**Background**

Biology and food laboratories keep cultures and extracts at a set temperature while gently shaking them, often overnight. They need a bench-top shaking, heating water bath that one technician can load, run and clean.

**Goals**
- The tank holds at least 15 L to the rim.
- It takes conical flasks of 100 to 500 mL (64 to 105 mm across), in mixed sizes without changing fittings, up to 2.5 kg filled.
- Vessel depth in the water is adjustable by at least 50 mm.
- It shakes to and fro by 20 to 30 mm, at 40 to 180 strokes a minute, without splashing water out.
- A working fill warms from 20 to 37 °C within 30 minutes. Any setting up to 90 °C is held within 0.2 K.
- Condensate does not drip into open flasks. The lid stays where it is left and needs at most 20 N.
- The bath drains through a hose of 10 mm bore within 15 minutes. Whatever holds and carries the vessels lifts out without tools, so that the tank floor can be wiped.
- Shaking life is 5,000 hours.

**Constraints**
- At most 550 mm wide, 480 mm deep and 500 mm high with the lid shut, over everything that projects.
- At most 25 kg empty, the usual limit for one person's lift.
- 230 V supply through a standard IEC 60320 C13 lead.
- IEC 61010-1 and 61010-2-010 apply. No single fault may boil the bath dry, no leak may reach live parts, and the moving parts may not trap fingers.
- 1,000 a year, at a factory cost of about 650 euro.
- The maker is a sheet-metal and instrument assembly shop. Dedicated tooling may cost 120,000 euro in all, and there is no deep-drawing press.

## Design

**What the water and the flasks ask for**

A tank 248 x 294 mm inside and 234 mm deep holds 17 L to the rim. Filled to a mark 178.5 mm above the floor it holds 13 L, which leaves 55 mm of freeboard for waves. Warming 13 L by 17 K takes 13 x 4.19 x 17 = 926 kJ. An 800 W heater delivers that in 19 minutes, leaving time for losses and for the steel.

Shaking sets the mechanical load. I choose a 25 mm stroke and a top speed of 200 rpm. With a 55 mm link the peak acceleration is 0.0125 x 20.9² x (1 + 12.5/55) = 6.7 m/s². Carriage and rack weigh about 3.3 kg and the vessels 2.5 kg, so inertia asks for 39 N. I design for 55 N to cover the drag of the water.

**Where the dry parts go**

At the height limit there would be about 100 mm under the tank. The motor is 104 mm long and would have to lie down, and every leak would fall on live parts. A dry bay behind the tank makes the bath about 480 mm deep with its controls, even with the tank's short side running front to back, which uses up the whole limit.

So the tank stands on the left and a bay 146 mm wide on the right, behind a steel partition. The partition stands 13.5 mm from the tank wall, and a slot in the base lets water out of that gap.

**Getting motion into hot water**

A sliding seal below the water line would rub for 5,000 h x 60 x 200 x 50 mm = 3,000 km. A rod over the rim would need a slot in the lid, which lets steam out.

I take a 9.8 mm push rod through the tank wall, its axis 31 mm above the fill mark. It runs in a PVDF guide. A moulded EPDM bellows closes the passage on the wet side, so no seal slides. If the bellows splits, a chute on the partition leads the drip back to the tank side.

The crank pin sits 12.5 mm off centre. The crank pulls as well as pushes, so no return spring is needed. Even if the whole 55 N acted at the full lever, the torque would be 0.69 N m. The bought 12 V gear motor gives 0.9 N m at 200 rpm, and its encoder lets the board hold the speed. Both link joints run on 626 ball bearings because of the required life.

**A carriage that lifts straight out**

The carriage is an open stainless frame on four PVDF rollers. The rollers stand 185 mm apart along the stroke. With 25 mm of travel and 30 mm of roller diameter that uses 240 of the 248 mm available, and the wide stance resists pitching by the high push rod.

The rollers run on the feet of a perforated heater cover that rests on the tank floor. A fork on the carriage drops over a grooved spool on the rod, so rack, carriage and cover lift out in turn with nothing to undo.

The carriage's lip comes within 4.5 mm of the tank wall, close enough to trap a finger. A magnet on the lid and a reed switch under the deck therefore allow shaking only with the lid shut.

**Holding any flask**

Clamps for each flask size would have to be changed between runs. Instead, 46 stretched coil springs, set 16 mm apart, cross the rack at two levels and bow round whatever is pushed between them. A 105 mm flask with four 5 mm springs gathered on each side takes 145 mm, and the rack is 149 mm wide inside. The long springs lie along the rack and bear the shaking, so they have 0.8 mm wire against 0.6 mm for the cross springs.

The rack sits on two wedges with 15° flanks, which centre it without play along the stroke. PTFE strips cover the flanks 1 mm thick, because bare steel would be likely to jam there. Glue holds poorly on PTFE, so each strip has a dovetail back, which is pressed into a slot in the wedge. Thumb screws clamp the wedges in slots at any height within a 60 mm range.

**Lid and heat**

A flat lid would drip on the samples. This one is a gable, with slopes of about 25° to the front and 39° to the rear, so condensate can run to the walls. It is clear polycarbonate, 4 mm thick, and weighs about 0.9 kg. Its weight turns the hinges with about 1.4 N m, and two friction hinges of 1.2 N m each hold it.

The moving rack stirs the water, which saves a pump. Felt pads insulate the tank. A Pt100 probe and a solid state relay control the heater.

Three further guards back up that loop. An optical sensor drops the relays while there is still 52 mm of water over the heater. An adjustable limiter with its own probe opens a safety relay without the processor. A capillary cut-out tied to the heater trips at 130 °C.

**Materials and processes at 1,000 a year**

A drawn tank would need a press the shop lacks and a die that takes a large share of the tooling money. The tank is one folded sheet for front, floor and rear, with two welded ends, so its seams are straight and open to the torch.

The cost aim limits stainless 304 sheet and bar to the tank, the deck, the parts in or near the water and the motor bracket under the deck. The housing is 1.5 mm mild steel, powder coated. The sheet is cut by laser or punch and most of it is folded, which asks for bend radii of about one thickness and holes clear of the bends.

Moulds go where shape pays for them: lid, control housing, handles, corner caps, knobs, keys, rollers, feet and bellows. Rod, crank, guide and spool come from bar.

Motor, hinges, heater, sensors, relays, supply, inlet and drain valve are bought.

**Draining and service**

The drain valve has a 6.8 mm bore and a quarter-turn knob at the front. With a discharge coefficient of 0.5, 13 L leave in about 9 minutes. A 5 mm bore would take 16.

A service panel on the right and two windows in the partition let heater and sensors be changed with the tank in place.

**Order of assembly**

1. Weld the tank and its drain pipe, then weld the tank to the deck.
2. Fit guide, bellows, rod, drive and insulation to that unit.
3. Weld and coat the housing, then fit feet, power parts, valve, both hoses and control unit.
4. Lower deck and tank into the housing. Fit heater, sensors and wires, join the tank's hose to the drain pipe, and test for leaks.
5. Close hatch and service panel, then add cover, carriage, rack and lid.
6. Test earthing and insulation, calibrate, and trip every guard.

**Check against the brief**

- Volume: met, 17 L against 15 L.
- Flasks of 64 to 105 mm: met on size; grip to be tested. Setting a 250 mL flask takes an estimated 19 N and a second hand to spread the springs. Even with the rack at its highest, the lower springs lie over 30 mm under the fill mark, so a bath at 90 °C would scald that hand. The carriage's hand slots are little better, as they begin only 20 mm above the mark. Two steel handles welded to its lip therefore stand over 60 mm above the tank's rim, so that the carriage is lifted out of hot water and its flasks are changed on the bench, in heat-proof gloves. The lift is still to be tried with all the flasks at one side.
- Load of 2.5 kg: to be tested. A large, nearly empty flask set deep takes weight off the rollers, and a pair may lift near top speed. Roller loads must be worked out for that case, and a hold-down added if one reaches zero.
- Depth adjustment: met, 60 mm against 50 mm, but the carriage must be out to set it.
- Stroke: met, 25 mm, within 20 to 30 mm.
- Speed: to be tested at both ends. The motor is rated for 0.9 N m at 200 rpm against the 0.69 N m worked out, but the drag of the water is an estimate.
- Splashing: to be tested. The water's own wave falls near 105 rpm, inside the range, so the bath must be filled to the mark with the vessels already in. If waves at that speed top the 55 mm of freeboard, the tank needs baffles.
- Warm-up: 19 minutes before losses; to be tested.
- Holding within 0.2 K up to 90 °C: to be tested. With the shaker stopped nothing stirs the water; if the spread is greater, it needs a stirrer.
- Condensate: to be tested.
- Lid: it holds at any angle, and about 13.5 N opens it; to be tested. Steam ages polycarbonate, so lid life is to be tested too; if it cracks, it must be polysulfone.
- Draining in 15 minutes: to be tested, estimated at 9.
- Lifting out without tools: met for rack, carriage and heater cover; the heater, the sensors, the rod's end and the bellows stay in the tank. The heater clears the floor by only 11 mm and must sit higher if no cloth wipes under it. The 15° wedges could stick if friction exceeds 0.27; to be tested. Stainless steel on stainless steel usually exceeds it, and a jammed rack could jerk free over hot water, so the wedges' flanks are faced with PTFE, whose friction on steel is about 0.1. Whether the facings stay tight in their slots through heating and cooling is to be tested. Whether shaking then lifts a rack of light, deep-set flasks is to be tested; if so, the rack must have a latch.
- Life of 5,000 hours: to be tested, above all on bellows, motor and rod guide, in which the rod slides 3,000 km. The motor's maker must state its life.
- Size: met, 500 x 431 x 448 mm, within 550 x 480 x 500 mm.
- Mass: about 23 kg by estimate; to be weighed.
- Supply lead: met, with a C14 inlet.
- Safety standards, single faults and leaks: to be tested. The heater's live tabs lie right behind its seals, so they need watertight covers, which aren't in the model yet.
- Finger trapping: the lid interlock serves it; to be tested. It has one reed switch, which could stick shut, so a second must be added.
- Factory cost and tooling: not costed; quotes against 650 and 120,000 euro are needed before release. The folded tank, the mild steel housing and the bought drive parts serve them.

design.py (build123d, millimetres) builds the pieces and their assembly, and ends with product, the parts list, where each made piece names the folder of its shop programs. Its other words: bodies: what moves as one, the first standing still; joins: how the copies of a body hold; joints: a tree, each at 0 in the pose drawn; flexible: thin and springy; stops: copies that meet at the end of a range; loops: pins that close a linkage; couples: gears, screws, belts and cables; followers: pushed along until they touch; springs: their two ends; cables: drawn only; order: each copy with the way it comes from, and how far; show: about six seconds of the product at work; along: threaded on before the wire is fixed; prop: only held or worked on; pushed: stays until it is moved on; in_place: wound, tied or threaded where it sits; carries: the load of its use; yearly: how many are made in a year; spec: the ratings, loads, sizes and flows of such a product; fills: oil, gas, sand, potting or vacuum in a vessel, not drawn. Part 1 of 3:

FILE: design.py
"""Shaking heating water bath, 17 L: a crank moves a spring rack to and fro in a heated tank under a gabled lid."""

from math import cos, radians, tan

from build123d import *


T, THICK = 1.5, 2  # sheet; brackets
W, D, INSET = 474, 390, 3  # deck; the housing stands INSET inside it
BASE_Z, SKIRT_Z, HOUSING_Z, SHOULDER_Z, DECK_Z = 16, 252, 290.5, 291, 296  # the deck's bevel sits on the housing's edge
BEVEL, CAP, SEAM_Y = 14, 25, 52
SIDE, BACK, RIM_Z = W / 2 - INSET, D - INSET, DECK_Z + T
PILOT, CLEAR = 2.3, 3.6  # for ST2.9 tapping screws
DECK_SCREWS = [(174 + 77 * k, 275) for k in range(3)]
FOOT_D, FOOT_WELL, FEET = 65, 11, [(x, y) for x in (-184, 184) for y in (42, D - 42)]
PANEL_Y, PANEL_Z, PANEL_L, PANEL_H, PANEL_R = 220, 134, 324, 222, 3
PANEL_SCREWS = [(u, v) for u in (-151, 151) for v in (-104, 104)]
HANDLE_Y, HANDLE_Z, POCKET_L, POCKET_H, BARB_L = 168, 162, 139, 31, 70
LOUVRE_L, LOUVRE_W, LOUVRE_H = 60, 11, 6
LOUVRES = [(88, -54.5 + 17.5 * k) for k in range(7)]
VENT, VENTS = (40, 4), [(185, 95 + 10 * k) for k in range(10)]  # air enters through the base and leaves by the louvres
INLET_AT, INLET_CUT = (195, 90), (27.5, 47.5)
ROCKER_AT, ROCKER_TILT, BLADE_TILT, POLES = (0, 14, 2), 9, 10, (-3.5, 3.5)  # the inlet's switch
STEM_W, STEM_L, TOGGLE_L, PLUNGER_R, PLUNGER_L = 4.4, 11, 7, 1.4, 4.6  # rocker's stem; spring as fitted; plunger to the middle of its nose
BLADE_L, BLADE_H, BLADE_T, CONTACT_U = 7.3, 4.3, 0.5, 2.5
FULCRUM = ((TOGGLE_L + PLUNGER_L) * cos(radians(ROCKER_TILT + BLADE_TILT)) + PLUNGER_R + BLADE_T) / cos(radians(BLADE_TILT))  # under the rocker's axis
SUPPLY_AT, CUTOUT_AT, CUTOUT_HOLE = (160, 200), (148, 115), 10.5  # on the back
EARTH_XS, EARTH_Z = (140, 125, 110), 45  # the inlet's earth wire has the first stud to itself
HATCH_AT, HATCH_L, HATCH_W = (-80, 85), 110, 100  # hand hole under the drain
HATCH_SCREWS = [(s * (HATCH_L / 2 + 6), 0) for s in (-1, 1)]
PARTITION_X, RELAY_AT, SAFETY_AT = 86.5, (330, 165), (330, 105)
SUPPLY_HOLES, RELAY_HOLES = [(u, v) for u in (-37, 37) for v in (-31, 31)], [(-23.8, 0), (23.8, 0)]
SAFETY_HOLES = [(-22, 0), (22, 0)]
GLAND_WINDOWS = [((242, 96), (100, 72)), ((121, 106), (62, 92))]  # in the partition: heater; sensors

TANK_X, TANK_Y, TANK_W, TANK_L, TANK_H = -54, 172, 248, 294, 234  # 17 L to the rim, depth
FLANGE, FLANGE_RIGHT, FLANGE_REAR = 10, 16, 26
FLOOR_Z, WALL_X = RIM_Z - TANK_H, TANK_X + TANK_W / 2
HEATER_Y, HEATER_Z, HEATER_LEGS, HEATER_D, ROD_Z = 55, 79, (-20, 20), 8.5, 273  # in the right wall, with nothing under the rod
PROBE_AT, LEVEL_AT, GUARD_AT, BULB_AT = (-65, HEATER_Z), (-50, 135), (-35, HEATER_Z), (104, HEATER_Z)
BULB_D, BULB_L, TANK_EARTH = 6, 75, (HEATER_Y, 104)
FILL_Z, FILL_L = 242, 60  # mark of the highest water level
SEAL, SEATED = 2, 1.6  # flat seals, free and squeezed
DRAIN_X, DRAIN_Y, PIPE_D, PIPE_R, PIPE_L = -110, 130, 10, 15, 40
KNOB_X, KNOB_Z, KNOB_D, MARK_L = -193, 38.5, 31, 5
MARKS = PolarLocations(20.5, 5, 0, 90, endpoint=True).locations  # from open to shut
VALVE_Y, VALVE_SEAT, OUTLET_Y, OUTLET_HOLE = 40, 14.5, 160, 12.5

CARRIAGE_X, CARRIAGE_W, CARRIAGE_L, CARRIAGE_Z, CARRIAGE_LIP = -75.5, 156, 266, 287, 20
BAIL_L, BAIL_H, BAIL_W, BAIL_X = 110, 75, 12, 11  # the carriage's handles, on its lip
ROLLER_D, ROLLER_W, AXLE_D, AXLE_L, AXLE_XS = 30, 10, 8, 10.5, (-83, 102)  # as far apart as the tank allows
AXLE_Z = FLOOR_Z + T + ROLLER_D / 2
RACK_W, RACK_L, RACK_H, RACK_Z, RACK_DROP = 152, 262, 100, 164, 60
SEAT_W, SEAT_H, SEAT_T, SEAT_ANGLE, SEAT_SCREWS = 70, 28, 6, 15, (20, -8)  # wedges that carry the rack, from its floor
FACING_W, FACING_T, FACING_KEY = 5, 1, 2  # PTFE on the wedges' flanks; depth of its dovetail
SPRING_D, SPRING_STRETCH, SPRING_PITCH, LATTICES = 5, 1.25, 16, (95, 45)
CROSS_WIRE, LONG_WIRE = 0.6, 0.8  # the long springs bear the shaking
CROSS_SPRINGS = [(SPRING_PITCH * (k - 7), z) for z in LATTICES for k in range(15)]
LONG_SPRINGS = [(SPRING_PITCH * (k - 3.5), z - SPRING_D - 0.5) for z in LATTICES for k in range(8)]
FLASK_D, FLASK_H, NECK_D, HEEL_R, FLASK_CONE, GLASS_T = 85, 145, 34, 14, 15, 1.5  # Erlenmeyer, 250 ml, ISO 1773
FLASK_Y, FLASK_LIFT, BOW_REACH = -SPRING_PITCH / 2, 100, 4 * SPRING_PITCH  # it stands in a mesh and gathers four springs to each side

STROKE, ROD_D, ROD_L, ROD_PIN, ROD_FLAT, ROD_TAP, LINK_L, LINK_T = 25, 9.8, 110, 102, 4, 11, 55, 6
GUIDE_L, GUIDE_HEAD, GUIDE_BORE, GUIDE_THREAD, GUIDE_VENT, TOMMY_D, TOMMY_Z = 36, 3, 10, 20, (3, 6.5), 4, 20
FORK_W, FORK_H, FORK_OUT, SPOOL_L = 48, 27, 11, 10
BELLOWS_L, BELLOWS_FLANKS, CUFF_L = 50, 7, 7
ROD = [(ROD_D / 2 - 0.35, 0), (ROD_D / 2, 1.2), (ROD_D / 2, ROD_L)]  # with a lead-in for the bellows
CRANK_D, CRANK_H, SHAFT_D, MOTOR_Z, BEARING_SEAT = 38, 12, 8, 236, 19.05
WASHER, PACKING, LUG_T = 0.5, 1.6, 0.75  # spring washers, pressed flat; M6 washers; eyelets
FORK_X = CARRIAGE_X + CARRIAGE_W / 2 + T
ROD_X = FORK_X + FORK_OUT + SPOOL_L / 2
WRIST_X = ROD_X + ROD_PIN
CRANK_X, CRANK_Z, LINK_Z = WRIST_X + LINK_L + STROKE / 2, MOTOR_Z + 8, MOTOR_Z + 24
MOTOR_HOLES = PolarLocations(14, 4, 45).locations
DRIVE_STUDS = [(x, y) for x in (-68, 16) for y in (-48, 48)]

LID_W, LID_L, LID_EAVE, LID_H, RIDGE_Y, LID_WALL, LID_R, LID_DRAFT = 258, 306, 64, 152, 40, 4, 8, 3
HINGE_XS, HINGE_L, HINGE_LEAF, HINGE_UP, LEAF_T, BARREL_R = (-86, 86), 43, 18, 22.5, 5, 5.5
HINGE_HOLES, HINGE_ROW, PLATE_T = (-13.5, 13.5), 12, 4
SETBACK, SPACER_H = 10, 12  # the hinges stand back, so that the open lid's skirt clears the carriage
MAGNET_Y, MAGNET_Z, REED_X, REED_HOLES = -139, 5.5, 89, (-8.5, 8.5)  # the shaker runs only while the lid is shut
GRIP_Y, GRIP_Z, GRIP_L, GRIP_ROOT, GRIP_BELLY, GRIP_END, GRIP_TAP = -118, 52, 54, 17, 22, 20, 16
GRIP_ARC = (GRIP_ROOT / 2, 0), (GRIP_BELLY / 2, 0.6 * GRIP_L), (GRIP_END / 2, GRIP_L - 1.5)
LEAN = tan(radians(LID_DRAFT))

POD_X, POD_Y, POD_Z, POD_TILT, POD_FACE = 143, -20, 145, 6, 3.5
POD_SCREWS = [(x, z) for x in (-38, 38) for z in (-82, 85)]  # on the housing, from the pod's middle
POD_SEAL, POD_SEAL_Z, POD_SEAL_GIVE = (94, 4, 4), 238, 1.2  # stuck under the pod's top wall, where the deck drips
FASCIA, FASCIA_T = (48, 88, -83, 4, 5), 0.5  # half width, top, bottom, bow, corner radius
OVERLAY_T = 0.2
RECESS = FASCIA_T + OVERLAY_T
SCREEN_V, SCREEN, DISPLAY, DISPLAY_W = 48, (75, 57), (80, 61), -8.5
DISPLAY_HOLES = [(u, SCREEN_V + v) for u in (-45, 45) for v in (-24, 24)]
LAMPS = [(-24.5, -14 + 13.5 * k) for k in (1, 0, -1)]
KEYS, KEY_D = [(19.5, -2.5), (19.5, -25.5), (25.5, -64)], (15, 15, 21)  # up, down, power
BOARD_DROP, BOARD_SHIFT = 1.2, 3.2  # the board comes out backward, then to the left, with the fascia in place
DIAL_AT, DIAL_D, TICKS, TICK = (-25.5, -64), 14, 8, (10, 12.5)
CONTROLS = [*zip(KEYS, KEY_D), (DIAL_AT, DIAL_D), *[(at, 5) for at in LAMPS]]
BOARD_W, BOARD_T, BOARD_U, BOARD_V = -17, 1.6, (-46, 52), (-73, 14)
BOARD_HOLES = [(-40, 8), (36, 8), (-40, -67), (44, -67), (5, -27)]
SERIAL_V, USB_V, USB_U, PLUG_H = -15, -41, 57, 7
PLUGS = {"supply": (3, -40), "motor": (13.5, -40), "relay": (0, -51), "probe": (10, -51), "level": (25, -51), "safety": (-1, -69), "display": (-4, 8)}  # pin 1

LOW, HIGH = (Align.CENTER, Align.CENTER, Align.MIN), (Align.CENTER, Align.CENTER, Align.MAX)
CUT = Mode.SUBTRACT
FLIP = Rot(180, 0, 0)


def right(x, y=0, z=0):
    """A frame that faces right; left, front and rear likewise. Its y is up."""
    return Plane((x, y, z), (0, 1, 0), (1, 0, 0)).location


def left(x, y=0, z=0):
    return Plane((x, y, z), (0, -1, 0), (-1, 0, 0)).location


def front(x, y, z=0):
    return Plane((x, y, z), (1, 0, 0), (0, -1, 0)).location


def rear(x, y, z=0):
    return Plane((x, y, z), (-1, 0, 0), (0, 1, 0)).location


def out(z):
    return Pos(0, 0, z)


POD = Location((POD_X, POD_Y, POD_Z), (90 - POD_TILT, 0, 0))
POD_BACK = POD.inverse() * front(POD_X, INSET, POD_Z)  # the housing's face, seen from the pod
HINGE = Pos(0, SETBACK / cos(radians(LID_DRAFT))) * Rot(LID_DRAFT - 90, 0, 0) * Pos(0, -HINGE_UP)  # from the lid's rear edge; its y runs down the wall
GRIP, MAGNET = (Location((LID_W / 2 - z * LEAN, y, z), (0, 90 - LID_DRAFT, 0)) for y, z in ((GRIP_Y, GRIP_Z), (MAGNET_Y, MAGNET_Z)))


def folded(plane, points, length, t=T, r=None):
    """Sheet bent along the middle line through points, length / 2 to each side of plane."""
    with BuildPart() as sheet:
        with BuildSketch(plane):
            with BuildLine():
                FilletPolyline(*points, radius=(r or t) + t / 2)
            trace(line_width=t)
        extrude(amount=length / 2, both=True)
    return sheet.part


def both(*half):
    """A symmetric line from its right half."""
    return [*half, *[(-u, v) for u, v in reversed(half)]]


def turned(*profile):
    """A round piece from its (radius, z) outline."""
    with BuildPart() as piece:
        with BuildSketch(Plane.XZ):
            Polygon(*profile, align=None)
        revolve(axis=Axis.Z)
    return piece.part


def ring(bore, outside, height):
    return turned((bore / 2, 0), (outside / 2, 0), (outside / 2, height), (bore / 2, height))


def d_shaft(d, across, length):
    with BuildPart() as shaft:
        with BuildSketch():
            Circle(d / 2)
            split(bisect_by=Plane.YZ.offset(across - d / 2), keep=Keep.BOTTOM)
        extrude(amount=length)
    return shaft.part


# Housing


def make_base():
    x, y, z, top = SIDE - 1.5 * T, D / 2 - INSET - 1.5 * T, BASE_Z + T / 2, BASE_Z + 10
    with BuildPart() as base:
        with BuildSketch(Plane((0, D / 2, BASE_Z))) as floor:
            Rectangle(2 * x - 3 * T, 2 * y - 3 * T)
            fillet(floor.vertices().group_by(Axis.Y)[0], CAP - INSET - 3 * T)
        extrude(amount=T)
        add(folded(Plane.XZ.offset(-D / 2), both((x, top), (x, z)), 330))
        add(folded(Plane(right(0, D / 2)), both((y, top), (y, z)), 340))
        with BuildSketch(Plane.XY.offset(BASE_Z)):
            with Locations(*FEET):
                Circle(8.7 / 2)
            with Locations(HATCH_AT):
                RectangleRounded(HATCH_L, HATCH_W, 10)
                with Locations(*HATCH_SCREWS):
                    Circle(PILOT / 2)
            with Locations(*VENTS):
                SlotOverall(*VENT)
            with Locations((WALL_X + 6, TANK_Y)):  # lets a leak out
                SlotOverall(60, 6, rotation=90)
        extrude(amount=T, mode=CUT)
    return base.part


def make_hatch():
    with BuildPart() as hatch:
        with BuildSketch():
            RectangleRounded(HATCH_L + 24, HATCH_W + 12, 6)
            with Locations(*HATCH_SCREWS):
                Circle(CLEAR / 2, mode=CUT)
        extrude(amount=T)
    return hatch.part


def make_front():
    x, middle = SIDE - T / 2, Plane.XY.offset((BASE_Z + HOUSING_Z) / 2)
    with BuildPart() as panel:
        add(folded(middle, both((x, SEAM_Y), (x, INSET + T / 2)), HOUSING_Z - BASE_Z, r=CAP - INSET - T))
        with BuildSketch(Plane.XZ.offset(-INSET)):
            with Locations((KNOB_X, KNOB_Z)):
                Circle(KNOB_D / 2 - 1)
            with Locations((POD_X, POD_Z)):
                with Locations(*POD_SCREWS):
                    Circle(CLEAR / 2)
                with Locations((17, -43)):  # for the board's plugs
                    RectangleRounded(46, 66, 5)
        extrude(amount=-T, mode=CUT)
        with Locations(front(KNOB_X, INSET, KNOB_Z)), Locations(*MARKS):
            Box(0.3, MARK_L, 0.6, mode=CUT)
    return panel.part


WINDOW = (PANEL_L - 44, PANEL_H - 32)  # behind the service panel
DIMPLE_D, DIMPLE_H = 10, INSET - T  # seats for the deck's skirt


def make_casing():
    x, middle = SIDE - T / 2, Plane.XY.offset((BASE_Z + HOUSING_Z) / 2)
    seats = [face(s * SIDE, *at) for face, s in ((right, 1), (left, -1)) for at in DECK_SCREWS]
    with BuildPart() as casing:
        add(folded(middle, both((x, SEAM_Y), (x, BACK - T / 2)), HOUSING_Z - BASE_Z))
        with Locations(*seats):
            Cone(DIMPLE_D / 2 + DIMPLE_H, DIMPLE_D / 2, DIMPLE_H, align=LOW)
            with Locations(out(-T)):
                Cone(DIMPLE_D / 2 + DIMPLE_H, DIMPLE_D / 2, DIMPLE_H, align=LOW, mode=CUT)
            Cylinder(PILOT / 2, 4 * T, mode=CUT)
        with BuildSketch(right(SIDE, PANEL_Y, PANEL_Z)):
            Rectangle(*WINDOW)
            with Locations(*PANEL_SCREWS):
                Circle(PILOT / 2)
        with BuildSketch(left(-SIDE, HANDLE_Y, HANDLE_Z)):
            Rectangle(POCKET_L, POCKET_H)
        with BuildSketch(left(-SIDE, OUTLET_Y, KNOB_Z)):
            Circle(OUTLET_HOLE / 2)
        with BuildSketch(front(0, BACK - T)):
            with Locations(INLET_AT):
                Rectangle(*INLET_CUT)
            with Locations(CUTOUT_AT):
                Circle(CUTOUT_HOLE / 2)
            with Locations(SUPPLY_AT), Locations(*SUPPLY_HOLES):
                Circle(CLEAR / 2)
        extrude(amount=-T, mode=CUT)
    return casing.part


def make_gutter():
    """Leads drips from the deck's skirt past the mains inlet"""
    return folded(Plane.YZ, [(16, T / 2), (0, T / 2), (1, 12)], 56)


def make_service_panel():
    """Lies on the casing, not sunk into it"""
    with BuildPart() as hood:  # flat slopes
        with BuildSketch(Plane.YZ):
            Polygon((-LOUVRE_W / 2, 0), (LOUVRE_W / 2, 0), (-LOUVRE_W / 2, LOUVRE_H), align=None)
        extrude(amount=LOUVRE_L / 2, both=True)
        with BuildSketch(Plane.XZ):
            Polygon(*both((LOUVRE_L / 2, 0), (LOUVRE_L / 2 - LOUVRE_H, LOUVRE_H)), align=None)
        extrude(amount=LOUVRE_W, both=True, mode=Mode.INTERSECT)
    with BuildPart() as panel:
        with BuildSketch():
            RectangleRounded(PANEL_L, PANEL_H, PANEL_R)
            with Locations(*PANEL_SCREWS):
                Circle(CLEAR / 2, mode=CUT)
            with Locations((HANDLE_Y - PANEL_Y, HANDLE_Z - PANEL_Z)):
                Rectangle(POCKET_L, POCKET_H, mode=CUT)
        extrude(amount=T)
        with Locations(*LOUVRES):
            add(out(T) * hood.part)
            add(hood.part, mode=CUT)
    return panel.part


def make_partition():
    """Parts the dry bay from the tank; a chute under the rod guide leads any leak back to the tank's side"""
    x, y, low, high, lip = PARTITION_X - T / 2, INSET + 1.5 * T, BASE_Z + 1.5 * T, 230, PARTITION_X + 12
    chute_z, chute_w = 195, 36
    with BuildPart() as partition:
        add(folded(Plane.XZ.offset(-D / 2), [(lip, low), (x, low), (x, high)], D - 2 * y - 6 * T))
        add(folded(Plane.XY.offset(high - 100), [(lip, y), (x, y), (x, D - y), (lip, D - y)], 200))
        with BuildSketch(right(PARTITION_X)):
            with Locations(RELAY_AT), Locations(*RELAY_HOLES):
                Circle(3.3 / 2)
            with Locations(SAFETY_AT), Locations(*SAFETY_HOLES):
                Circle(PILOT / 2)
            for at, size in GLAND_WINDOWS:
                with Locations(at):
                    RectangleRounded(*size, 8)
            with Locations((TANK_Y, high)):
                RectangleRounded(chute_w + 4, 2 * (high - chute_z + 4), 0.9)
        extrude(amount=-T, mode=CUT)
        add(folded(Plane.XZ.offset(-TANK_Y), [(x, chute_z - 10), (x, chute_z), (x + 30, chute_z + 12)], chute_w))
    return partition.part


def make_deck():
    edge, top = T / 2, DECK_Z - T / 2
    shoulder = top - (DECK_Z - SHOULDER_Z) * (1 - edge / BEVEL)
    skirt = [(edge, SKIRT_Z), (edge, shoulder), (BEVEL, top)]
    with BuildPart() as deck:
        add(folded(Plane.XZ.offset(-(CAP + D) / 2), both(*[(W / 2 - u, z) for u, z in skirt]), D - CAP))
        with Locations((0, D, top)):  # reliefs of the rear bend
            Box(W - 2 * CAP + 2 * T, 6 * T, 2 * T, mode=CUT)
        add(folded(Plane.YZ, [*skirt, (D - edge, top), (D - edge, SKIRT_Z)], W - 2 * CAP))
        with BuildSketch(front(0, D)):
            Polygon(*both((W / 2 - 2, SKIRT_Z), (W / 2 - 2, HOUSING_Z - 2), (W / 2 - 10, SHOULDER_Z + 0.5)), align=None)
        extrude(amount=T)
        with Locations((TANK_X, TANK_Y, top)):  # its corners stay, to close the rim between the tank's folds
            Box(TANK_W + 4 * T, TANK_L + 2 * T + 0.2, 2 * T, mode=CUT)
            Box(TANK_W + 0.2, TANK_L + 4 * T, 2 * T, mode=CUT)
        with Locations(*[right(0, *at) for at in DECK_SCREWS]):
            Cylinder(CLEAR / 2, W, mode=CUT)
    return deck.part


def make_corner_cap():
    """Sits on the housing's corner; its tongues are caught under the deck and behind its skirt."""
    inner, lean, ceiling = CAP - INSET + 0.05, 0.45, DECK_Z - 2 * T
    ends = [Plane((0, 0, SKIRT_Z), z_dir=(*way, -0.01)) for way in ((0, 1), (1, 0))]  # drafted
    with BuildPart() as cap:
        with BuildSketch(Plane.XZ) as wall:
            Polygon((0, DECK_Z), (0, ceiling), (CAP - BEVEL, ceiling), (inner - 2, HOUSING_Z), (inner, HOUSING_Z), (inner + lean, SKIRT_Z),
                    (CAP + lean, SKIRT_Z), (CAP, SHOULDER_Z), (CAP - BEVEL, DECK_Z), align=None)
            fillet(wall.vertices().sort_by(Axis.X)[-2], 3)
        revolve(axis=Axis.Z, revolution_arc=90)
        for end, root, way in zip(ends, (Plane.XZ.offset(-1), Plane.YZ.offset(1)), ((0, -1, 0), (-1, 0, 0))):
            split(bisect_by=end)
            with BuildSketch(root):  # tongues
                Polygon((inner + 0.1, HOUSING_Z - 2), (inner + lean + 0.1, SKIRT_Z), (inner + lean + 1, SKIRT_Z), (inner + 1, HOUSING_Z - 2), align=None)
                with Locations((2, ceiling)):
                    Rectangle(8, T, align=Align.MIN)
            extrude(amount=10, dir=way)
            split(bisect_by=end.offset(-8))
    return cap.part


def make_handle():
    with BuildPart() as handle:
        with BuildSketch():
            RectangleRounded(POCKET_L + 9, POCKET_H + 7, 2)
        extrude(amount=2, taper=2)
        with BuildSketch():
            RectangleRounded(POCKET_L - 0.4, POCKET_H - 0.4, 4)
        extrude(amount=-24, taper=2)
        with BuildSketch(Plane.XY.offset(2)):
            RectangleRounded(POCKET_L - 4.2, POCKET_H - 4.2, 2)
        extrude(amount=-24, taper=2, mode=CUT)
        with BuildSketch(Plane.YZ):  # snap barbs, with room for the sheet's coat
            Polygon(*both((POCKET_H / 2 - 0.6, -6), (POCKET_H / 2 + 0.7, -T - 0.85), (POCKET_H / 2 + 0.7, -T - 0.35)), align=None)
            Rectangle(POCKET_H - 2, 20, mode=CUT)
        extrude(amount=BARB_L / 2, both=True)
    return handle.part


def make_foot():
    r = FOOT_D / 2  # hollow above, with a well for the screw below
    with BuildPart() as foot:
        add(turned((10, 0), (r - 0.5, 0), (r, BASE_Z), (r - 6, BASE_Z), (r - 7, 6), (16, 6), (15, BASE_Z), (3.3, BASE_Z), (3.3, FOOT_WELL), (9, FOOT_WELL)))
        fillet(foot.edges().group_by(Axis.Z)[0], 1)
    return foot.part


# Tank


def make_tank():
    """Front wall, floor and rear wall in one piece."""
    y, low, top = (TANK_L + T) / 2, FLOOR_Z - T / 2, RIM_Z - T / 2
    with BuildPart() as tank:
        add(folded(Plane.YZ, [(TANK_L / 2 + FLANGE_REAR, top), *both((y, top), (y, low)), (-TANK_L / 2 - FLANGE, top)], TANK_W))
        for side, wide in ((-1, FLANGE), (1, FLANGE_REAR)):  # the flanges run on round the corners
            with Locations(((FLANGE_RIGHT - FLANGE) / 2, side * (TANK_L + wide + 2 * T) / 2, top)):
                Box(TANK_W + FLANGE + FLANGE_RIGHT, wide - 2 * T, T)
        with Locations((DRAIN_X - TANK_X, DRAIN_Y - TANK_Y, FLOOR_Z)):
            Hole(PIPE_D / 2 + 0.05, T)
        with Locations((0, TANK_L / 2, FILL_Z)):
            Box(FILL_L, 0.6, 0.3, mode=CUT)
    return tank.part


def make_tank_end(flange=FLANGE):
    with BuildPart() as end:
        add(folded(Plane.XZ, [(T / 2, FLOOR_Z - T), (T / 2, RIM_Z - T / 2), (flange, RIM_Z - T / 2)], TANK_L + 4 * T))
        with Locations((2 * T + 0.3, 0, RIM_Z)), GridLocations(0, TANK_L + 4 * T, 1, 2):  # only the flange runs on, to meet the tank's
            Box(4 * T, 2 * T, 2 * RIM_Z, align=(Align.MAX, Align.CENTER, Align.CENTER), mode=CUT)
    return end.part


def make_tank_drive_end():
    with BuildPart() as end:
        add(make_tank_end(FLANGE_RIGHT))
        for y, z, thread in (*[(HEATER_Y + y, HEATER_Z, 14) for y in HEATER_LEGS], *[(*at, 10) for at in (PROBE_AT, LEVEL_AT, GUARD_AT, BULB_AT)], (0, ROD_Z, GUIDE_THREAD)):
            with Locations(right(T, y, z)):
                Hole(thread / 2 + 0.25, T)
    return end.part


def make_drain_pipe():
    drop = KNOB_Z - FLOOR_Z
    return tube([(0, 0, 0), (0, 0, drop), (0, -PIPE_L, drop)], PIPE_R, PIPE_D - 2, PIPE_D)


def tube(points, radius, bore, outside):
    with BuildPart() as piece:
        with BuildLine():
            FilletPolyline(*points, radius=radius)
        with BuildSketch(Plane(points[0], z_dir=Vector(points[1]) - Vector(points[0]))):
            Circle(outside / 2)
            Circle(bore / 2, mode=CUT)
        sweep()
    return piece.part


INSULATION = (240, 100, 10)


def make_insulation():
    with BuildPart() as pad:
        Box(*INSULATION, align=LOW)
    return pad.part


def make_heater_cover():
    """A false floor; its two feet are the rollers' tracks"""
    foot, top, leg = FLOOR_Z + T / 2, HEATER_Z + 16, CARRIAGE_L / 2 - AXLE_L - 4
    with BuildPart() as cover:
        add(folded(Plane.YZ, both((TANK_L / 2 - 2, foot), (leg, foot), (leg, top)), TANK_W - 2))
        with BuildSketch(Plane.XY.offset(top)):
            with Locations((0, -66), (0, 66)), GridLocations(53, 16, 4, 6):
                SlotOverall(42, 6)
            with Locations((TANK_W / 2, 0)):  # passes the push rod
                SlotOverall(146, 34)
            with Locations((TANK_W / 2, LEVEL_AT[0])):  # passes the level sensor
                RectangleRounded(36, 24, 4)
        extrude(amount=T, both=True, mode=CUT)
    return cover.part


def make_valve_bracket():
    up = KNOB_Z - BASE_Z - T
    with BuildPart() as bracket:
        add(folded(Plane.YZ, [(-15, THICK / 2), (-THICK / 2, THICK / 2), (-THICK / 2, up + 12)], 34, THICK))
        with Locations(rear(0, 0, up)):
            Hole(6.5, THICK)
    return bracket.part


def make_drain_knob():
    r = KNOB_D / 2
    with BuildPart() as knob:
        add(turned((0, -4), (r - 5, -4), (r - 3.5, 3), (r - 0.8, 3), (r, 2), (r, 0.5), (r - 1.8, 0.5), (r - 3, -6), (5.18, -6), (5.1, -13), (0, -13)))
        with BuildSketch(Plane.XY.offset(-4)):  # finger rib
            RectangleRounded(KNOB_D - 6.5, 4.4, 1)
        extrude(amount=10, taper=2)
        with Locations(out(-13)):
            add(d_shaft(5.95, 4.45, 6), mode=CUT)
        with BuildSketch(Plane.XY.offset(-13)):  # slit: a spring ring closes the hub on the stem
            with Locations((-0.5, 0)):
                Rectangle(1.6, 12)
        extrude(amount=6, taper=1, mode=CUT)
        with Locations((4, 5.5, -4)):  # index dimple
            Cylinder(1.5, 1.6, mode=CUT)
    return knob.part


# Carriage and rack


def make_carriage_side():
    """An open frame below the water line. Its middle bar slides past the rod's end; the two hand slots lie diagonally."""
    top, low, rail = CARRIAGE_Z - T / 2, RACK_Z - RACK_DROP, FILL_Z + 12
    with BuildPart() as side:
        add(folded(Plane.XZ, [(T / 2, low), (T / 2, top), (CARRIAGE_LIP, top)], CARRIAGE_L))
        with BuildSketch(Plane.YZ):
            with Locations((0, rail)), GridLocations(CARRIAGE_L / 2, 0, 2, 1):
                RectangleRounded(CARRIAGE_L / 2 - 22, rail - low - 14, 8, align=(Align.CENTER, Align.MAX))
            with Locations((78, CARRIAGE_Z - 16)):
                RectangleRounded(76, 18, 6)
        extrude(amount=T, mode=CUT)
    return side.part


def make_carriage_end():
    x, low, high = CARRIAGE_W / 2 + T, AXLE_Z - 10, AXLE_Z + 10
    first, last, (upper, lower) = AXLE_XS[0] - 10, AXLE_XS[1] + 10, SEAT_SCREWS
    with BuildPart() as end:
        with BuildSketch() as plate:  # feet, slot and height ticks
            Polygon((first, high), (first, low), (last, low), (last, high), *both((x, high + 14), (x, CARRIAGE_Z)), align=None)
            fillet(plate.vertices(), 1)
            with Locations(*[(u, AXLE_Z) for u in AXLE_XS]):
                Circle(4.5 / 2, mode=CUT)
            with Locations((0, RACK_Z + (upper + lower - RACK_DROP) / 2)):
                SlotOverall(RACK_DROP + upper - lower + 5.2, 5.3, rotation=90, mode=CUT)
            with Locations((16, RACK_Z + upper - RACK_DROP / 2)), GridLocations(0, RACK_DROP / 6, 1, 7):
                SlotOverall(8, 2, mode=CUT)
        extrude(amount=T)
    return end.part


def make_drive_fork():
    """Drops over the spool on the push rod, so that the carriage lifts out with nothing to undo"""
    mouth = 10 - FORK_H
    with BuildPart() as fork:
        add(folded(Plane.XY.offset(mouth + FORK_H / 2), [(v, u) for u, v in both((FORK_W / 2, 0), (FORK_W / 2, FORK_OUT))], FORK_H, THICK))
        with BuildSketch(Plane.YZ):
            Polygon(*both((11, mouth), (6, -8), (6, 0.5)), align=None)
            with Locations((0, 0.5)):
                Circle(6)
        extrude(amount=2 * FORK_OUT, mode=CUT)
    return fork.part


def make_carriage_handle():
    """Stands on the carriage's lip and keeps the hand above the tank's rim"""
    foot, y = THICK / 2, BAIL_L / 2
    return folded(Plane.YZ, both((y + 10, foot), (y, foot), (y, BAIL_H - foot)), BAIL_W, THICK)


AXLE_HEAD, AXLE_HEAD_H, AXLE_PLAY = 12, 2, 0.25


def make_axle():
    r, head, end = (AXLE_D - AXLE_PLAY) / 2, AXLE_HEAD / 2, AXLE_L + AXLE_HEAD_H
    return turned((2, 0), (r - 0.3, 0), (r, 0.3), (r, AXLE_L), (head, AXLE_L), (head, end), (2, end))


def make_roller():
    r, bore, w = ROLLER_D / 2, AXLE_D / 2, ROLLER_W / 2

    def half(rim):
        return [(bore + 0.05, w), (bore + 2.3, w), (bore + 2.6, 1.2), (r - 2.8, 1.2), (r - 2.5, rim), (r - 0.05, rim)]

    return turned((bore, 0), *half(w), (r, 0), *[(u, -z) for u, z in reversed(half(w - 0.5))])  # only the hub rubs on the carriage


def wedge(low, high, inset=0):
    return both(*[(SEAT_W / 2 - inset / cos(radians(SEAT_ANGLE)) - z * tan(radians(SEAT_ANGLE)), z) for z in (low, high)])


def facing_key(squeeze=0):
    """The dovetail in the right flank, from its upper mouth round to its lower one."""
    low, high = 5 - squeeze, 19 + squeeze
    mouth, root = wedge(low, high, FACING_T), wedge(low - FACING_KEY, high + FACING_KEY, FACING_T + FACING_KEY)
    return [mouth[1], root[1], root[0], mouth[0]]


def make_rack_seat(tapped=True):
    """Clamped to the carriage's end at any height. The rack sits on its flanks without play, and lifts off"""
    with BuildPart() as seat:
        with BuildSketch() as plate:
            Polygon(*wedge(SEAT_SCREWS[1] - 8, SEAT_H, FACING_T), align=None)
            fillet(plate.vertices(), 3)
            slots = both(*facing_key())
            for slot in (slots[:4], slots[4:]):
                Polygon(*slot, align=None, mode=CUT)
            if tapped:
                with Locations(*[(0, z) for z in SEAT_SCREWS]):
                    Circle(2.5, mode=CUT)
        extrude(amount=SEAT_T)
    return seat.part


def make_seat_facing():
    """Lets the rack slip off its wedge, where bare steel would jam"""
    low, high = -2, SEAT_H - 3
    inner = wedge(low, high, FACING_T)
    with BuildPart() as facing:
        with BuildSketch():
            Polygon(*wedge(low, high)[:2], inner[1], *facing_key(0.05), inner[0], align=None)
        extrude(amount=FACING_W)
    return facing.part


def make_rack():
    """Floor and long walls; the welded ends hold the walls apart against the springs."""
    x = (RACK_W - T) / 2
    with BuildPart() as rack:
        add(folded(Plane.XZ, both((x, RACK_H), (x, T / 2)), RACK_L - 2 * THICK))
        with BuildSketch(Plane.YZ):
            with Locations(*CROSS_SPRINGS):
                Circle(1)
            with Locations((0, 23), (0, 69)), GridLocations(84, 0, 3, 1):
                RectangleRounded(66, 30, 5)
        extrude(amount=RACK_W, both=True, mode=CUT)
        with BuildSketch():
            with GridLocations(62, 2 * SPRING_PITCH, 2, 7):
                SlotOverall(50, 5)
            with GridLocations(0, CARRIAGE_L, 1, 2):  # clear of each seat and its screws
                RectangleRounded(SEAT_W + 4, 2 * SEAT_T + 2, 1)
                RectangleRounded(16, 2 * SEAT_T + 8, 2)
        extrude(amount=T, mode=CUT)
    return rack.part


def make_rack_end():
    with BuildPart() as end:
        with BuildSketch():
            RectangleRounded(RACK_W, RACK_H, 1, align=(Align.CENTER, Align.MIN))
            Polygon(*wedge(0, SEAT_H + 3), align=None, mode=CUT)
            with Locations(*LONG_SPRINGS):
                Circle(1, mode=CUT)
            with Locations((0, 62)):
                RectangleRounded(100, 24, 8, mode=CUT)
        extrude(amount=THICK)
    return end.part


def make_cross_spring():
    return ring(SPRING_D - 2 * CROSS_WIRE, SPRING_D, RACK_W - 2 * T)


def make_long_spring():
    return ring(SPRING_D - 2 * LONG_WIRE, SPRING_D, RACK_L - 2 * THICK)


# Drive


def make_drive_bracket():
    top = DECK_Z - T - MOTOR_Z - THICK / 2
    with BuildPart() as bracket:
        add(folded(Plane.YZ.offset(-25), both((58, top), (36, top), (36, THICK / 2)), 110, THICK))
        with BuildSketch():
            Circle(22.2 / 2)
            with Locations(*MOTOR_HOLES):
                Circle(3.2 / 2)
            with Locations(*DRIVE_STUDS):
                Circle(6.6 / 2)
            with Locations((WRIST_X - CRANK_X, 0)):  # the wrist pin goes in here
                Circle(8)
        extrude(amount=top + THICK, mode=CUT)
    return bracket.part


def make_crank():
    with BuildPart() as crank:
        Cylinder(CRANK_D / 2, CRANK_H, align=LOW)
        chamfer(crank.edges().sort_by(Axis.Z)[-1], 0.5)
        Hole(SHAFT_D / 2)
        with Locations((-STROKE / 2, 0)):  # M5, crank pin
            Hole(2.5)
        with Locations(right(0, 0, CRANK_H / 2)):  # M5, set screw on the shaft's flat
            Cylinder(2.5, CRANK_D, align=LOW, mode=CUT)
    return crank.part


def make_link(seat=BEARING_SEAT):
    with BuildPart() as link:
        with BuildSketch():
            SlotCenterToCenter(LINK_L, 30)
            with GridLocations(LINK_L, 0, 2, 1):  # for 626 bearings
                Circle(seat / 2, mode=CUT)
        extrude(amount=LINK_T)
    return link.part


def make_push_rod():
    with BuildPart() as rod:
        with Locations(right(0)):
            add(turned((0, 0), *ROD, (0, ROD_L)))
            Cylinder(2.5, ROD_TAP, align=LOW, mode=CUT)  # M5, the spool's screw
            Cylinder(4.2 / 2, ROD_TAP + 3, align=LOW, mode=CUT)
        with Locations((ROD_PIN, 0, ROD_FLAT)):
            Box(2 * (ROD_L - ROD_PIN), ROD_D, ROD_D, align=LOW, mode=CUT)
            Hole(2.5)  # M5, wrist pin
    return rod.part


GUIDE = [(8.25, GUIDE_L), (8.75, GUIDE_L - 0.5), (8.75, 16.25), (GUIDE_THREAD / 2, 15), (GUIDE_THREAD / 2, 0), (13, 0), (13, -GUIDE_HEAD)]  # nose, M20 x 1.5, head
SPOOL = [(4.5, THICK / 2 + 0.1), (8.5, THICK / 2 + 0.1), (11, 3.1), (11, SPOOL_L / 2), (3.05, SPOOL_L / 2)]  # from its middle: neck, face, lead-in, rim, bore


def make_rod_guide():
    """Its head clamps the bellows' flange to the tank's wall."""
    with BuildPart() as guide:
        add(turned((GUIDE_BORE / 2, GUIDE_L), *GUIDE, (GUIDE_BORE / 2, -GUIDE_HEAD)))
        with Locations((GUIDE_VENT[1] / 2, 0)):  # the bellows breathes through this groove
            Box(GUIDE_VENT[1], GUIDE_VENT[0], 2 * GUIDE_L, mode=CUT)
        with Locations(rear(0, 0, TOMMY_Z)):  # a pin holds it while its nut is tightened
            Cylinder(TOMMY_D / 2, GUIDE_THREAD, mode=CUT)
    return guide.part


def make_spool():
    return turned(*SPOOL, *[(r, -z) for r, z in reversed(SPOOL)])


def bellows_folds(crest, root):
    """From the rim of the guide's head to the last crest."""
    first = SEAL + GUIDE_HEAD + 0.5
    return [(root if k % 2 else crest, first + k * (BELLOWS_L - CUFF_L - first) / BELLOWS_FLANKS) for k in range(BELLOWS_FLANKS)]


BELLOWS_INSIDE = [(GUIDE_THREAD / 2, 0), (GUIDE_THREAD / 2, SEAL), (13.5, SEAL), *bellows_folds(13.5, 6.5), (4.75, BELLOWS_L - CUFF_L + 0.5), (4.75, BELLOWS_L)]


def make_bellows():
    """Seals the rod's passage with no sliding lip; moulded at its full length, it only folds."""
    return turned((15, 0), *bellows_folds(15, 8), (7, BELLOWS_L - CUFF_L), (7, BELLOWS_L), *reversed(BELLOWS_INSIDE))


# Lid


def lid_form(inset=0):
    """The lid's solid shape, inset from its outside."""
    y, x = LID_L / 2, LID_W / 2
    with BuildPart() as form:
        with BuildSketch(Plane.YZ):
            Polygon((y + 20 * LEAN, -20), (y - LID_EAVE * LEAN, LID_EAVE), (RIDGE_Y, LID_H), (LID_EAVE * LEAN - y, LID_EAVE), (-y - 20 * LEAN, -20), align=None)
            if inset:
                offset(amount=-inset, kind=Kind.INTERSECTION)
        extrude(amount=LID_W, both=True)
        with BuildSketch(Plane.XZ):
            Polygon(*both((x - inset, 0), (x - inset - 200 * LEAN, 200)), align=None)
        extrude(amount=LID_L, both=True, mode=Mode.INTERSECT)
        fillet(form.edges().filter_by_position(Axis.Z, 1, 200), LID_R - inset)
    return form.part


LID_HOLES = [(GRIP, 6.6)] + [(Pos(x, LID_L / 2) * HINGE * Pos(u, -HINGE_ROW, -SETBACK), 5) for x in HINGE_XS for u in HINGE_HOLES]


def make_lid(holes=LID_HOLES):
    with BuildPart() as lid:
        add(lid_form())
        add(lid_form(LID_WALL), mode=CUT)
        for place, d in holes:
            with Locations(place):
                Hole(d / 2, 2 * LID_WALL)
    return lid.part


def make_grip():
    with BuildPart() as grip:
        with BuildSketch(Plane.XZ):
            with BuildLine():
                ThreePointArc(*GRIP_ARC)
                Polyline(GRIP_ARC[2], (GRIP_END / 2 - 1.5, GRIP_L), (0, GRIP_L), (0, 0), GRIP_ARC[0])
            make_face()
        revolve(axis=Axis.Z)
        Cylinder(3, GRIP_TAP, align=LOW, mode=CUT)  # M6
        Cylinder(2.5, GRIP_TAP + 3, align=LOW, mode=CUT)
    return grip.part


def make_hinge_plate(tapped=True):
    """Two lie inside the lid's wall; two stand welded on the tank's rim."""
    with BuildPart() as plate:
        with BuildSketch():
            with Locations((0, HINGE_LEAF / 2 + HINGE_ROW - HINGE_UP + PLATE_T * LEAN)):
                RectangleRounded(HINGE_L, HINGE_LEAF, 1)
            if tapped:
                with Locations(*[(u, 0) for u in HINGE_HOLES]):
                    Circle(2, mode=CUT)
        extrude(amount=PLATE_T)
    return plate.part


def make_hinge_spacer():
    with BuildPart() as spacer:
        Box(HINGE_L, SPACER_H, SETBACK, align=HIGH)
        with Locations(*[(u, 0) for u in HINGE_HOLES]):
            Hole(4.5 / 2)
    return spacer.part


# Controller: u runs right, v up the face, w out of it


def shield(half, top, bottom, bow, radius):
    """A rounded rectangle whose lower edge bows down."""
    with BuildSketch() as outline:
        with BuildLine():
            Polyline(*both((half, bottom), (half, top)))
            ThreePointArc((-half, bottom), (0, bottom - bow), (half, bottom))
        make_face()
        fillet(outline.vertices(), radius)
    return outline.sketch


def pod_form(*levels):
    with BuildPart() as form:
        for w, *outline in levels:
            with BuildSketch(Plane.XY.offset(w)):
                add(shield(*outline))
        loft(ruled=True)
    return form.part


POD_OUTSIDE = (0, 54.5, 94.5, -90, 5, 9), (-4, 59, 99, -95, 6, 12), (-38, 60, 103, -108, 7, 12)
POD_INSIDE = (-POD_FACE, 55.5, 95.5, -91.5, 6, 9), (-38, 57.5, 100.5, -105.5, 7, 9.5)


def pod_ports():
    """The recess in the right side, with openings for a DE-9 and a USB-B socket."""
    with BuildPart() as ports:
        with BuildSketch(right(58, -23.5, BOARD_W + 6 - BOARD_DROP / 2)):
            RectangleRounded(54, 13 + BOARD_DROP, 2)
        extrude(amount=4, taper=-3)
        with BuildSketch(right(54, 0, BOARD_W - BOARD_DROP / 2)):
            with Locations((SERIAL_V, 6.2)):
                RectangleRounded(32, 10 + BOARD_DROP, 2)
            with Locations((USB_V, 5.6)):
                RectangleRounded(12.8, 11.6 + BOARD_DROP, 0.4)
        extrude(amount=4, taper=-1)
    return ports.part


POD_PILOTS, POD_PILOT_L = [POD_BACK * Pos(*at) * FLIP for at in POD_SCREWS], 10
POSTS = [(p * out(-POD_PILOT_L / 2)).position for p in POD_PILOTS]


def make_pod(drilled=True):
    with BuildPart() as pod:
        add(pod_form(*POD_OUTSIDE))
        add(pod_form(*POD_INSIDE), mode=CUT)
        for spots, w in ((DISPLAY_HOLES, DISPLAY_W), (BOARD_HOLES, BOARD_W)):  # bosses
            with Locations(*[(*at, w) for at in spots]):
                Cone(3, 3.2, -w - 3, align=LOW)
                Cone(PILOT / 2, PILOT / 2 + (w + 3) / 100, -w - 3, align=LOW, mode=CUT)
        for post in POSTS:
            with Locations((post.X, post.Y, -3)):
                Cone(3.3, 3.7, 35, align=HIGH)
            with Locations(post - (0, 0, 0.5)):  # cored along the pull, then drilled square to the housing
                Cone(0.65, 0.55, POD_PILOT_L + 0.5, mode=CUT)
            if post.Z < -15:  # the long ones are cored from under the fascia too
                with Locations((post.X, post.Y, 0)):
                    Cone(1.6, 1.9, -post.Z - 7.5, align=HIGH, mode=CUT)
        split(bisect_by=Plane(POD_BACK))
        if drilled:
            with Locations(*POD_PILOTS):
                Hole(PILOT / 2, POD_PILOT_L)
        add(pod_ports(), mode=CUT)
        with BuildSketch():
            add(shield(*FASCIA))
            offset(amount=0.3)
        extrude(amount=-RECESS, mode=CUT)
        with BuildSketch():
            with Locations((0, SCREEN_V)):
                RectangleRounded(DISPLAY[0] + 1, DISPLAY[1] + 1, 0.5)
            for (u, v), d in CONTROLS:
                with Locations((u - BOARD_SHIFT / 2, v)):
                    SlotCenterToCenter(BOARD_SHIFT, d + 1.5)
        extrude(amount=-POD_FACE, mode=CUT)
    return pod.part


def make_fascia():
    with BuildPart() as fascia:
        with BuildSketch():
            add(shield(*FASCIA))
            with Locations((0, SCREEN_V)):
                RectangleRounded(SCREEN[0] + 1, SCREEN[1] + 1, 0.5, mode=CUT)
            for at, d in CONTROLS:
                with Locations(at):
                    Circle(d / 2 + 0.5, mode=CUT)
        extrude(amount=FASCIA_T)
        with Locations((*DIAL_AT, FASCIA_T)), PolarLocations(sum(TICK) / 2, TICKS):
            Box(TICK[1] - TICK[0], 0.3, 0.3, mode=CUT)
    return fascia.part


def make_overlay():
    """Laminated behind the fascia, one clear film seals screen, lamps and keys; the keys are pressed through it."""
    with BuildPart() as overlay:
        with BuildSketch():
            add(shield(*FASCIA))
            with Locations(DIAL_AT):
                Circle(DIAL_D / 2 + 0.1, mode=CUT)
        extrude(amount=OVERLAY_T)
    return overlay.part


def make_key(d=KEY_D[0]):
    """Pressed on the switch's stem, whose end lies at z = 0."""
    r = d / 2
    with BuildPart() as key:
        add(turned((0, 0), (1.7, 0), (1.7, -4), (3, -4), (3.1, 0), (r - 1.5, 0), (r - 1.4, -4), (r, -4), (r - 0.1, 1.2), (0, 1.2)))
        fillet(key.edges().filter_by(GeomType.CIRCLE).sort_by(Axis.Z)[-1], 0.6)
    return key.part


def make_power_key():
    return make_key(KEY_D[2])


def make_dial():
    r = DIAL_D / 2
    with BuildPart() as dial:
        add(turned((0, -6), (4.2, -6), (4.3, 0), (r - 1.5, 0), (r - 1.3, -6), (r, -6), (r - 0.2, 2), (0, 2)))
        fillet(dial.edges().filter_by(GeomType.CIRCLE).sort_by(Axis.Z)[-1], 0.8)
        add(out(-6) * d_shaft(5.95, 4.45, 6), mode=CUT)
    return dial.part


def make_board():
    with BuildPart() as board:
        with BuildSketch():
            with Locations((sum(BOARD_U) / 2, sum(BOARD_V) / 2)):
                Rectangle(BOARD_U[1] - BOARD_U[0], BOARD_V[1] - BOARD_V[0])
            with Locations(*BOARD_HOLES):
                Circle(1.6, mode=CUT)
            for at, pitch, d in (((BOARD_U[1] - 5, SERIAL_V), 25, 3.2), ((USB_U - 10.3, USB_V), 12, 2.3), ((DIAL_AT[0] + 0.5, DIAL_AT[1]), 8.8, 2)):
                with Locations(at), GridLocations(0, pitch, 1, 2):  # lugs of the sockets and the limiter
                    Circle(d / 2, mode=CUT)
        extrude(amount=BOARD_T)
    return board.part


# Bought parts


def nut(thread, flats, height, flange=0):
    with BuildPart() as piece:
        with BuildSketch():
            RegularPolygon(flats / 2, 6, major_radius=False)
        extrude(amount=height)
        if flange:
            Cylinder(flange / 2, 1, align=LOW)
        if thread:
            Hole(thread / 2)
    return piece.part


def screw(d, length, head, high, key=0, tip=0.4):
    """Round head with a hexagon socket, or else a cross recess."""
    with BuildPart() as piece:
        add(turned((0, -length), (d / 2 - min(tip, 0.4 * d), -length), (d / 2, tip - length), (d / 2, 0), (head / 2, 0), (head / 2, high), (0, high)))
        fillet(piece.edges().filter_by(GeomType.CIRCLE).sort_by(Axis.Z)[-1], high * (0.8 if key else 0.5))
        with Locations(out(high / 2)):
            if key:
                add(nut(0, key, high), mode=CUT)
            else:
                Box(d, d / 4, high, align=LOW, mode=CUT)
                Box(d / 4, d, high, align=LOW, mode=CUT)
    return piece.part


def countersunk_screw(length):
    return turned((0, -length), (2, -length), (2, -2.48), (4.48, 0), (0, 0)) - out(-1.8) * nut(0, 2.5, 2)


def make_set_screw():
    return turned((0, -10), (1.9, -10), (2.5, -9.4), (2.5, 0), (0, 0)) - out(-3) * nut(0, 2.5, 3)


def make_shoulder_screw():
    return turned((0, -9.5), (2.5, -9.5), (2.5, 0), (3, 0), (3, 10), (5, 10), (5, 14.5), (0, 14.5)) - out(12) * nut(0, 3, 3)


def make_thumb_screw():
    return turned((0, -10), (2.5, -10), (2.5, 0), (10, 0), (10, 4), (0, 4))


def clinch_nut(thread, shank, body, high):
    return turned((thread / 2, -0.9), (shank / 2, -0.9), (shank / 2, 0), (body / 2, 0), (body / 2, high), (thread / 2, high))


def make_stud():
    return turned((0, 0), (2.75, 0), (2.75, 1), (2, 1), (2, 10), (0, 10))


def make_outer_ring():
    return turned((5.2, 0.3), (8, 0.3), (8, 0), (9.5, 0), (9.5, 6), (8, 6), (8, 5.7), (5.2, 5.7))


def make_earth_lug():
    with BuildPart() as lug:
        add(ring(4.3, 8, LUG_T))
        with Locations((0, 6, 0)):
            Box(3.3, 6, LUG_T, align=LOW)
        with Locations(rear(0, 7, 2)):
            Cylinder(2.15, 10, align=LOW)
    return lug.part


def hinge_leaf(side, knuckles):
    with BuildPart() as leaf:
        with Locations((0, side * (HINGE_LEAF + BARREL_R + 0.3) / 2)):
            Box(HINGE_L, HINGE_LEAF - BARREL_R - 0.3, LEAF_T, align=LOW)
        for x, length in knuckles:
            with Locations((x, side * 3)):
                Box(length, 6, LEAF_T, align=LOW)
            with Locations(right(x, 0, BARREL_R)):
                Cylinder(BARREL_R, length)
        with Locations(right(0, 0, BARREL_R)):
            Cylinder(2.5 if side > 0 else 2.52, HINGE_L, mode=Mode.ADD if side > 0 else CUT)
        with Locations(*[(u, side * HINGE_ROW, LEAF_T) for u in HINGE_HOLES]):
            CounterSinkHole(2.25, 4.48, counter_sink_angle=90)
    return leaf.part


def make_motor():
    with BuildPart() as motor:
        add(turned((0, -104), (16, -104), (16, -90), (18, -90), (18, 0), (11, 0), (11, 2.5), (4.05, 2.5), (4.05, -7.1), (0, -7.1)))
        with Locations(*MOTOR_HOLES):
            Cylinder(1.5, 7, align=HIGH, mode=CUT)
        with Locations((0, -7, -104)):  # six-way plug
            Box(15, 5, 4.5, align=HIGH)
    return motor.part


def make_motor_shaft():
    return out(-7) * Cylinder(SHAFT_D / 2, 12, align=LOW) + out(5) * d_shaft(SHAFT_D, 7, 15)

def make_heater():
    with BuildPart() as heater:
        with BuildSketch(Plane.XY.offset(170)), Locations((HEATER_LEGS[1], 0)):
            Circle(HEATER_D / 2)
        revolve(axis=Axis((0, 0, 170), (0, -1, 0)), revolution_arc=180)
        with Locations(*[(u, 0) for u in HEATER_LEGS]):
            add(turned((0, -25), (3.75, -25), (3.75, -15), (7, -15), (7, 0), (11, 0), (11, 4), (HEATER_D / 2, 4), (HEATER_D / 2, 170), (0, 170)))
            Box(6.3, 0.8, 36, align=HIGH)
    return heater.part


def sensor(d, reach):
    """A sheath on an M10 x 1 bulkhead gland."""
    return turned((0, -22), (3, -22), (3, -13), (5, -13), (5, 0), (9, 0), (9, 4), (d / 2, 4), (d / 2, reach - 2), (0, reach))


CUTOUT_TABS, SAFETY_TABS = [(-10, 0), (10, 0)], [(u, v) for u in (9, -9) for v in (-8, 8)]  # the relay's contact, then its coil


def make_cutout():
    """Its bush and reset pin pass through the casing."""
    with BuildPart() as cutout:
        Box(36, 44, 30, align=LOW)
        Cylinder(5, 9, align=HIGH)
        Cylinder(2, 13, align=HIGH)
        with Locations(*CUTOUT_TABS):
            Box(6.3, 0.8, 38, align=LOW)
    return cutout.part


def make_bulb_tie():
    with BuildPart() as tie:
        with BuildSketch(), Locations((0, -HEATER_D / 2)):
            SlotOverall(HEATER_D + BULB_D + 0.6, HEATER_D + 0.6, rotation=90)
            SlotOverall(HEATER_D + BULB_D, HEATER_D, rotation=90, mode=CUT)
        extrude(amount=2.3, both=True)
    return tie.part


def make_safety_relay():
    with BuildPart() as relay:
        Box(32, 27, 28, align=LOW)
        Box(52, 12, 2, align=LOW)
        with Locations(*SAFETY_TABS):
            Box(6.3, 0.8, 36, align=LOW)
        with Locations(*SAFETY_HOLES):
            Hole(CLEAR / 2)
    return relay.part


def make_lid_switch():
    with BuildPart() as switch:
        Box(12, 32, THICK, align=LOW)
        with Locations((-10, 0)):
            Box(8, 32, 7, align=LOW)
        with Locations(*[(0, v) for v in REED_HOLES]):
            Hole(3.1)
    return switch.part


def make_supply():
    with BuildPart() as supply:
        Box(99, 82, 30, align=LOW)
        with Locations((41.5, 0, 17)):
            Box(17, 82, 13, align=LOW, mode=CUT)
        with Locations(*[(41, -33 + 9.5 * k, 17) for k in range(5)]):  # L, N, earth, minus, plus
            Cylinder(3.3, 2.5, align=LOW)
        with Locations(*SUPPLY_HOLES):
            Cylinder(1.5, 4, align=LOW, mode=CUT)
    return supply.part


def make_relay():
    with BuildPart() as relay:
        Box(60, 45, 15, align=LOW)
        Box(36, 45, 23, align=LOW)
        with GridLocations(48, 26, 2, 2):
            Cylinder(3.5, 18, align=LOW)
        with Locations(*[(*at, 23) for at in RELAY_HOLES]):
            CounterBoreHole(2.3, 5, 20)
    return relay.part


INLET_TABS = {"L": (-7, -15.5), "N": (7, -15.5), "E": (0, -11.5), "L in": (-4, 10.5), "N in": (4, 10.5), "L out": (-4, 17.5), "N out": (4, 17.5)}


def make_inlet():
    """IEC 60320 C14, with a fuse drawer and a two-pole switch."""
    with BuildPart() as inlet:
        Box(31, 51.5, 3, align=LOW)
        Box(INLET_CUT[0] - 0.4, INLET_CUT[1] - 0.4, 24, align=HIGH)
        with Locations(*INLET_TABS.values()):
            Box(0.8, 4.8, 32, align=HIGH)
        with BuildSketch(Plane.XZ):
            Polygon(*both((13, -8.5), (14.5, -T - 0.1)), align=None)
        extrude(amount=4, both=True)
        with BuildSketch(Plane((0, -13.5, 3))):
            Polygon(*both((12.3, -8.3), (12.3, 3.3), (7.3, 8.3)), align=None)
        extrude(amount=-16.5, mode=CUT)
        with Locations(*[(*INLET_TABS[pin], 1.5) for pin in "LNE"]):
            Box(2, 4, 16, align=HIGH)
        with Locations(ROCKER_AT):
            Box(19.2, 13, 2 * (FULCRUM + 2), mode=CUT)
        with BuildSketch(Pos(ROCKER_AT) * front(0, 0, -FULCRUM)):
            with Locations((0, 0), *both((CONTACT_U, -CONTACT_U * tan(radians(BLADE_TILT))))):
                Polygon((0, 0), (-1.2, -2), (1.2, -2), align=None)
        extrude(amount=6.5, both=True)
        Box(24, 8, 4, align=LOW)
    return inlet.part


def make_rocker():
    with BuildPart() as rocker:
        with BuildSketch(Plane.XZ):
            Polygon((8.2, -3), (8.8, 3.2), (0, 1.8), (-8.8, 3.2), (-8.2, -3), align=None)
            Rectangle(STEM_W, STEM_L, align=(Align.CENTER, Align.MAX))
        extrude(amount=6.3, both=True)
        with Locations(*[(0, v) for v in POLES]):
            Cylinder(PLUNGER_R + 0.05, STEM_L, align=HIGH, mode=CUT)
    return rocker.part


def make_rocker_plunger():
    with BuildPart() as plunger:
        Cylinder(PLUNGER_R, PLUNGER_L, align=HIGH)
        with Locations(out(-PLUNGER_L)):
            Sphere(PLUNGER_R)
    return plunger.part
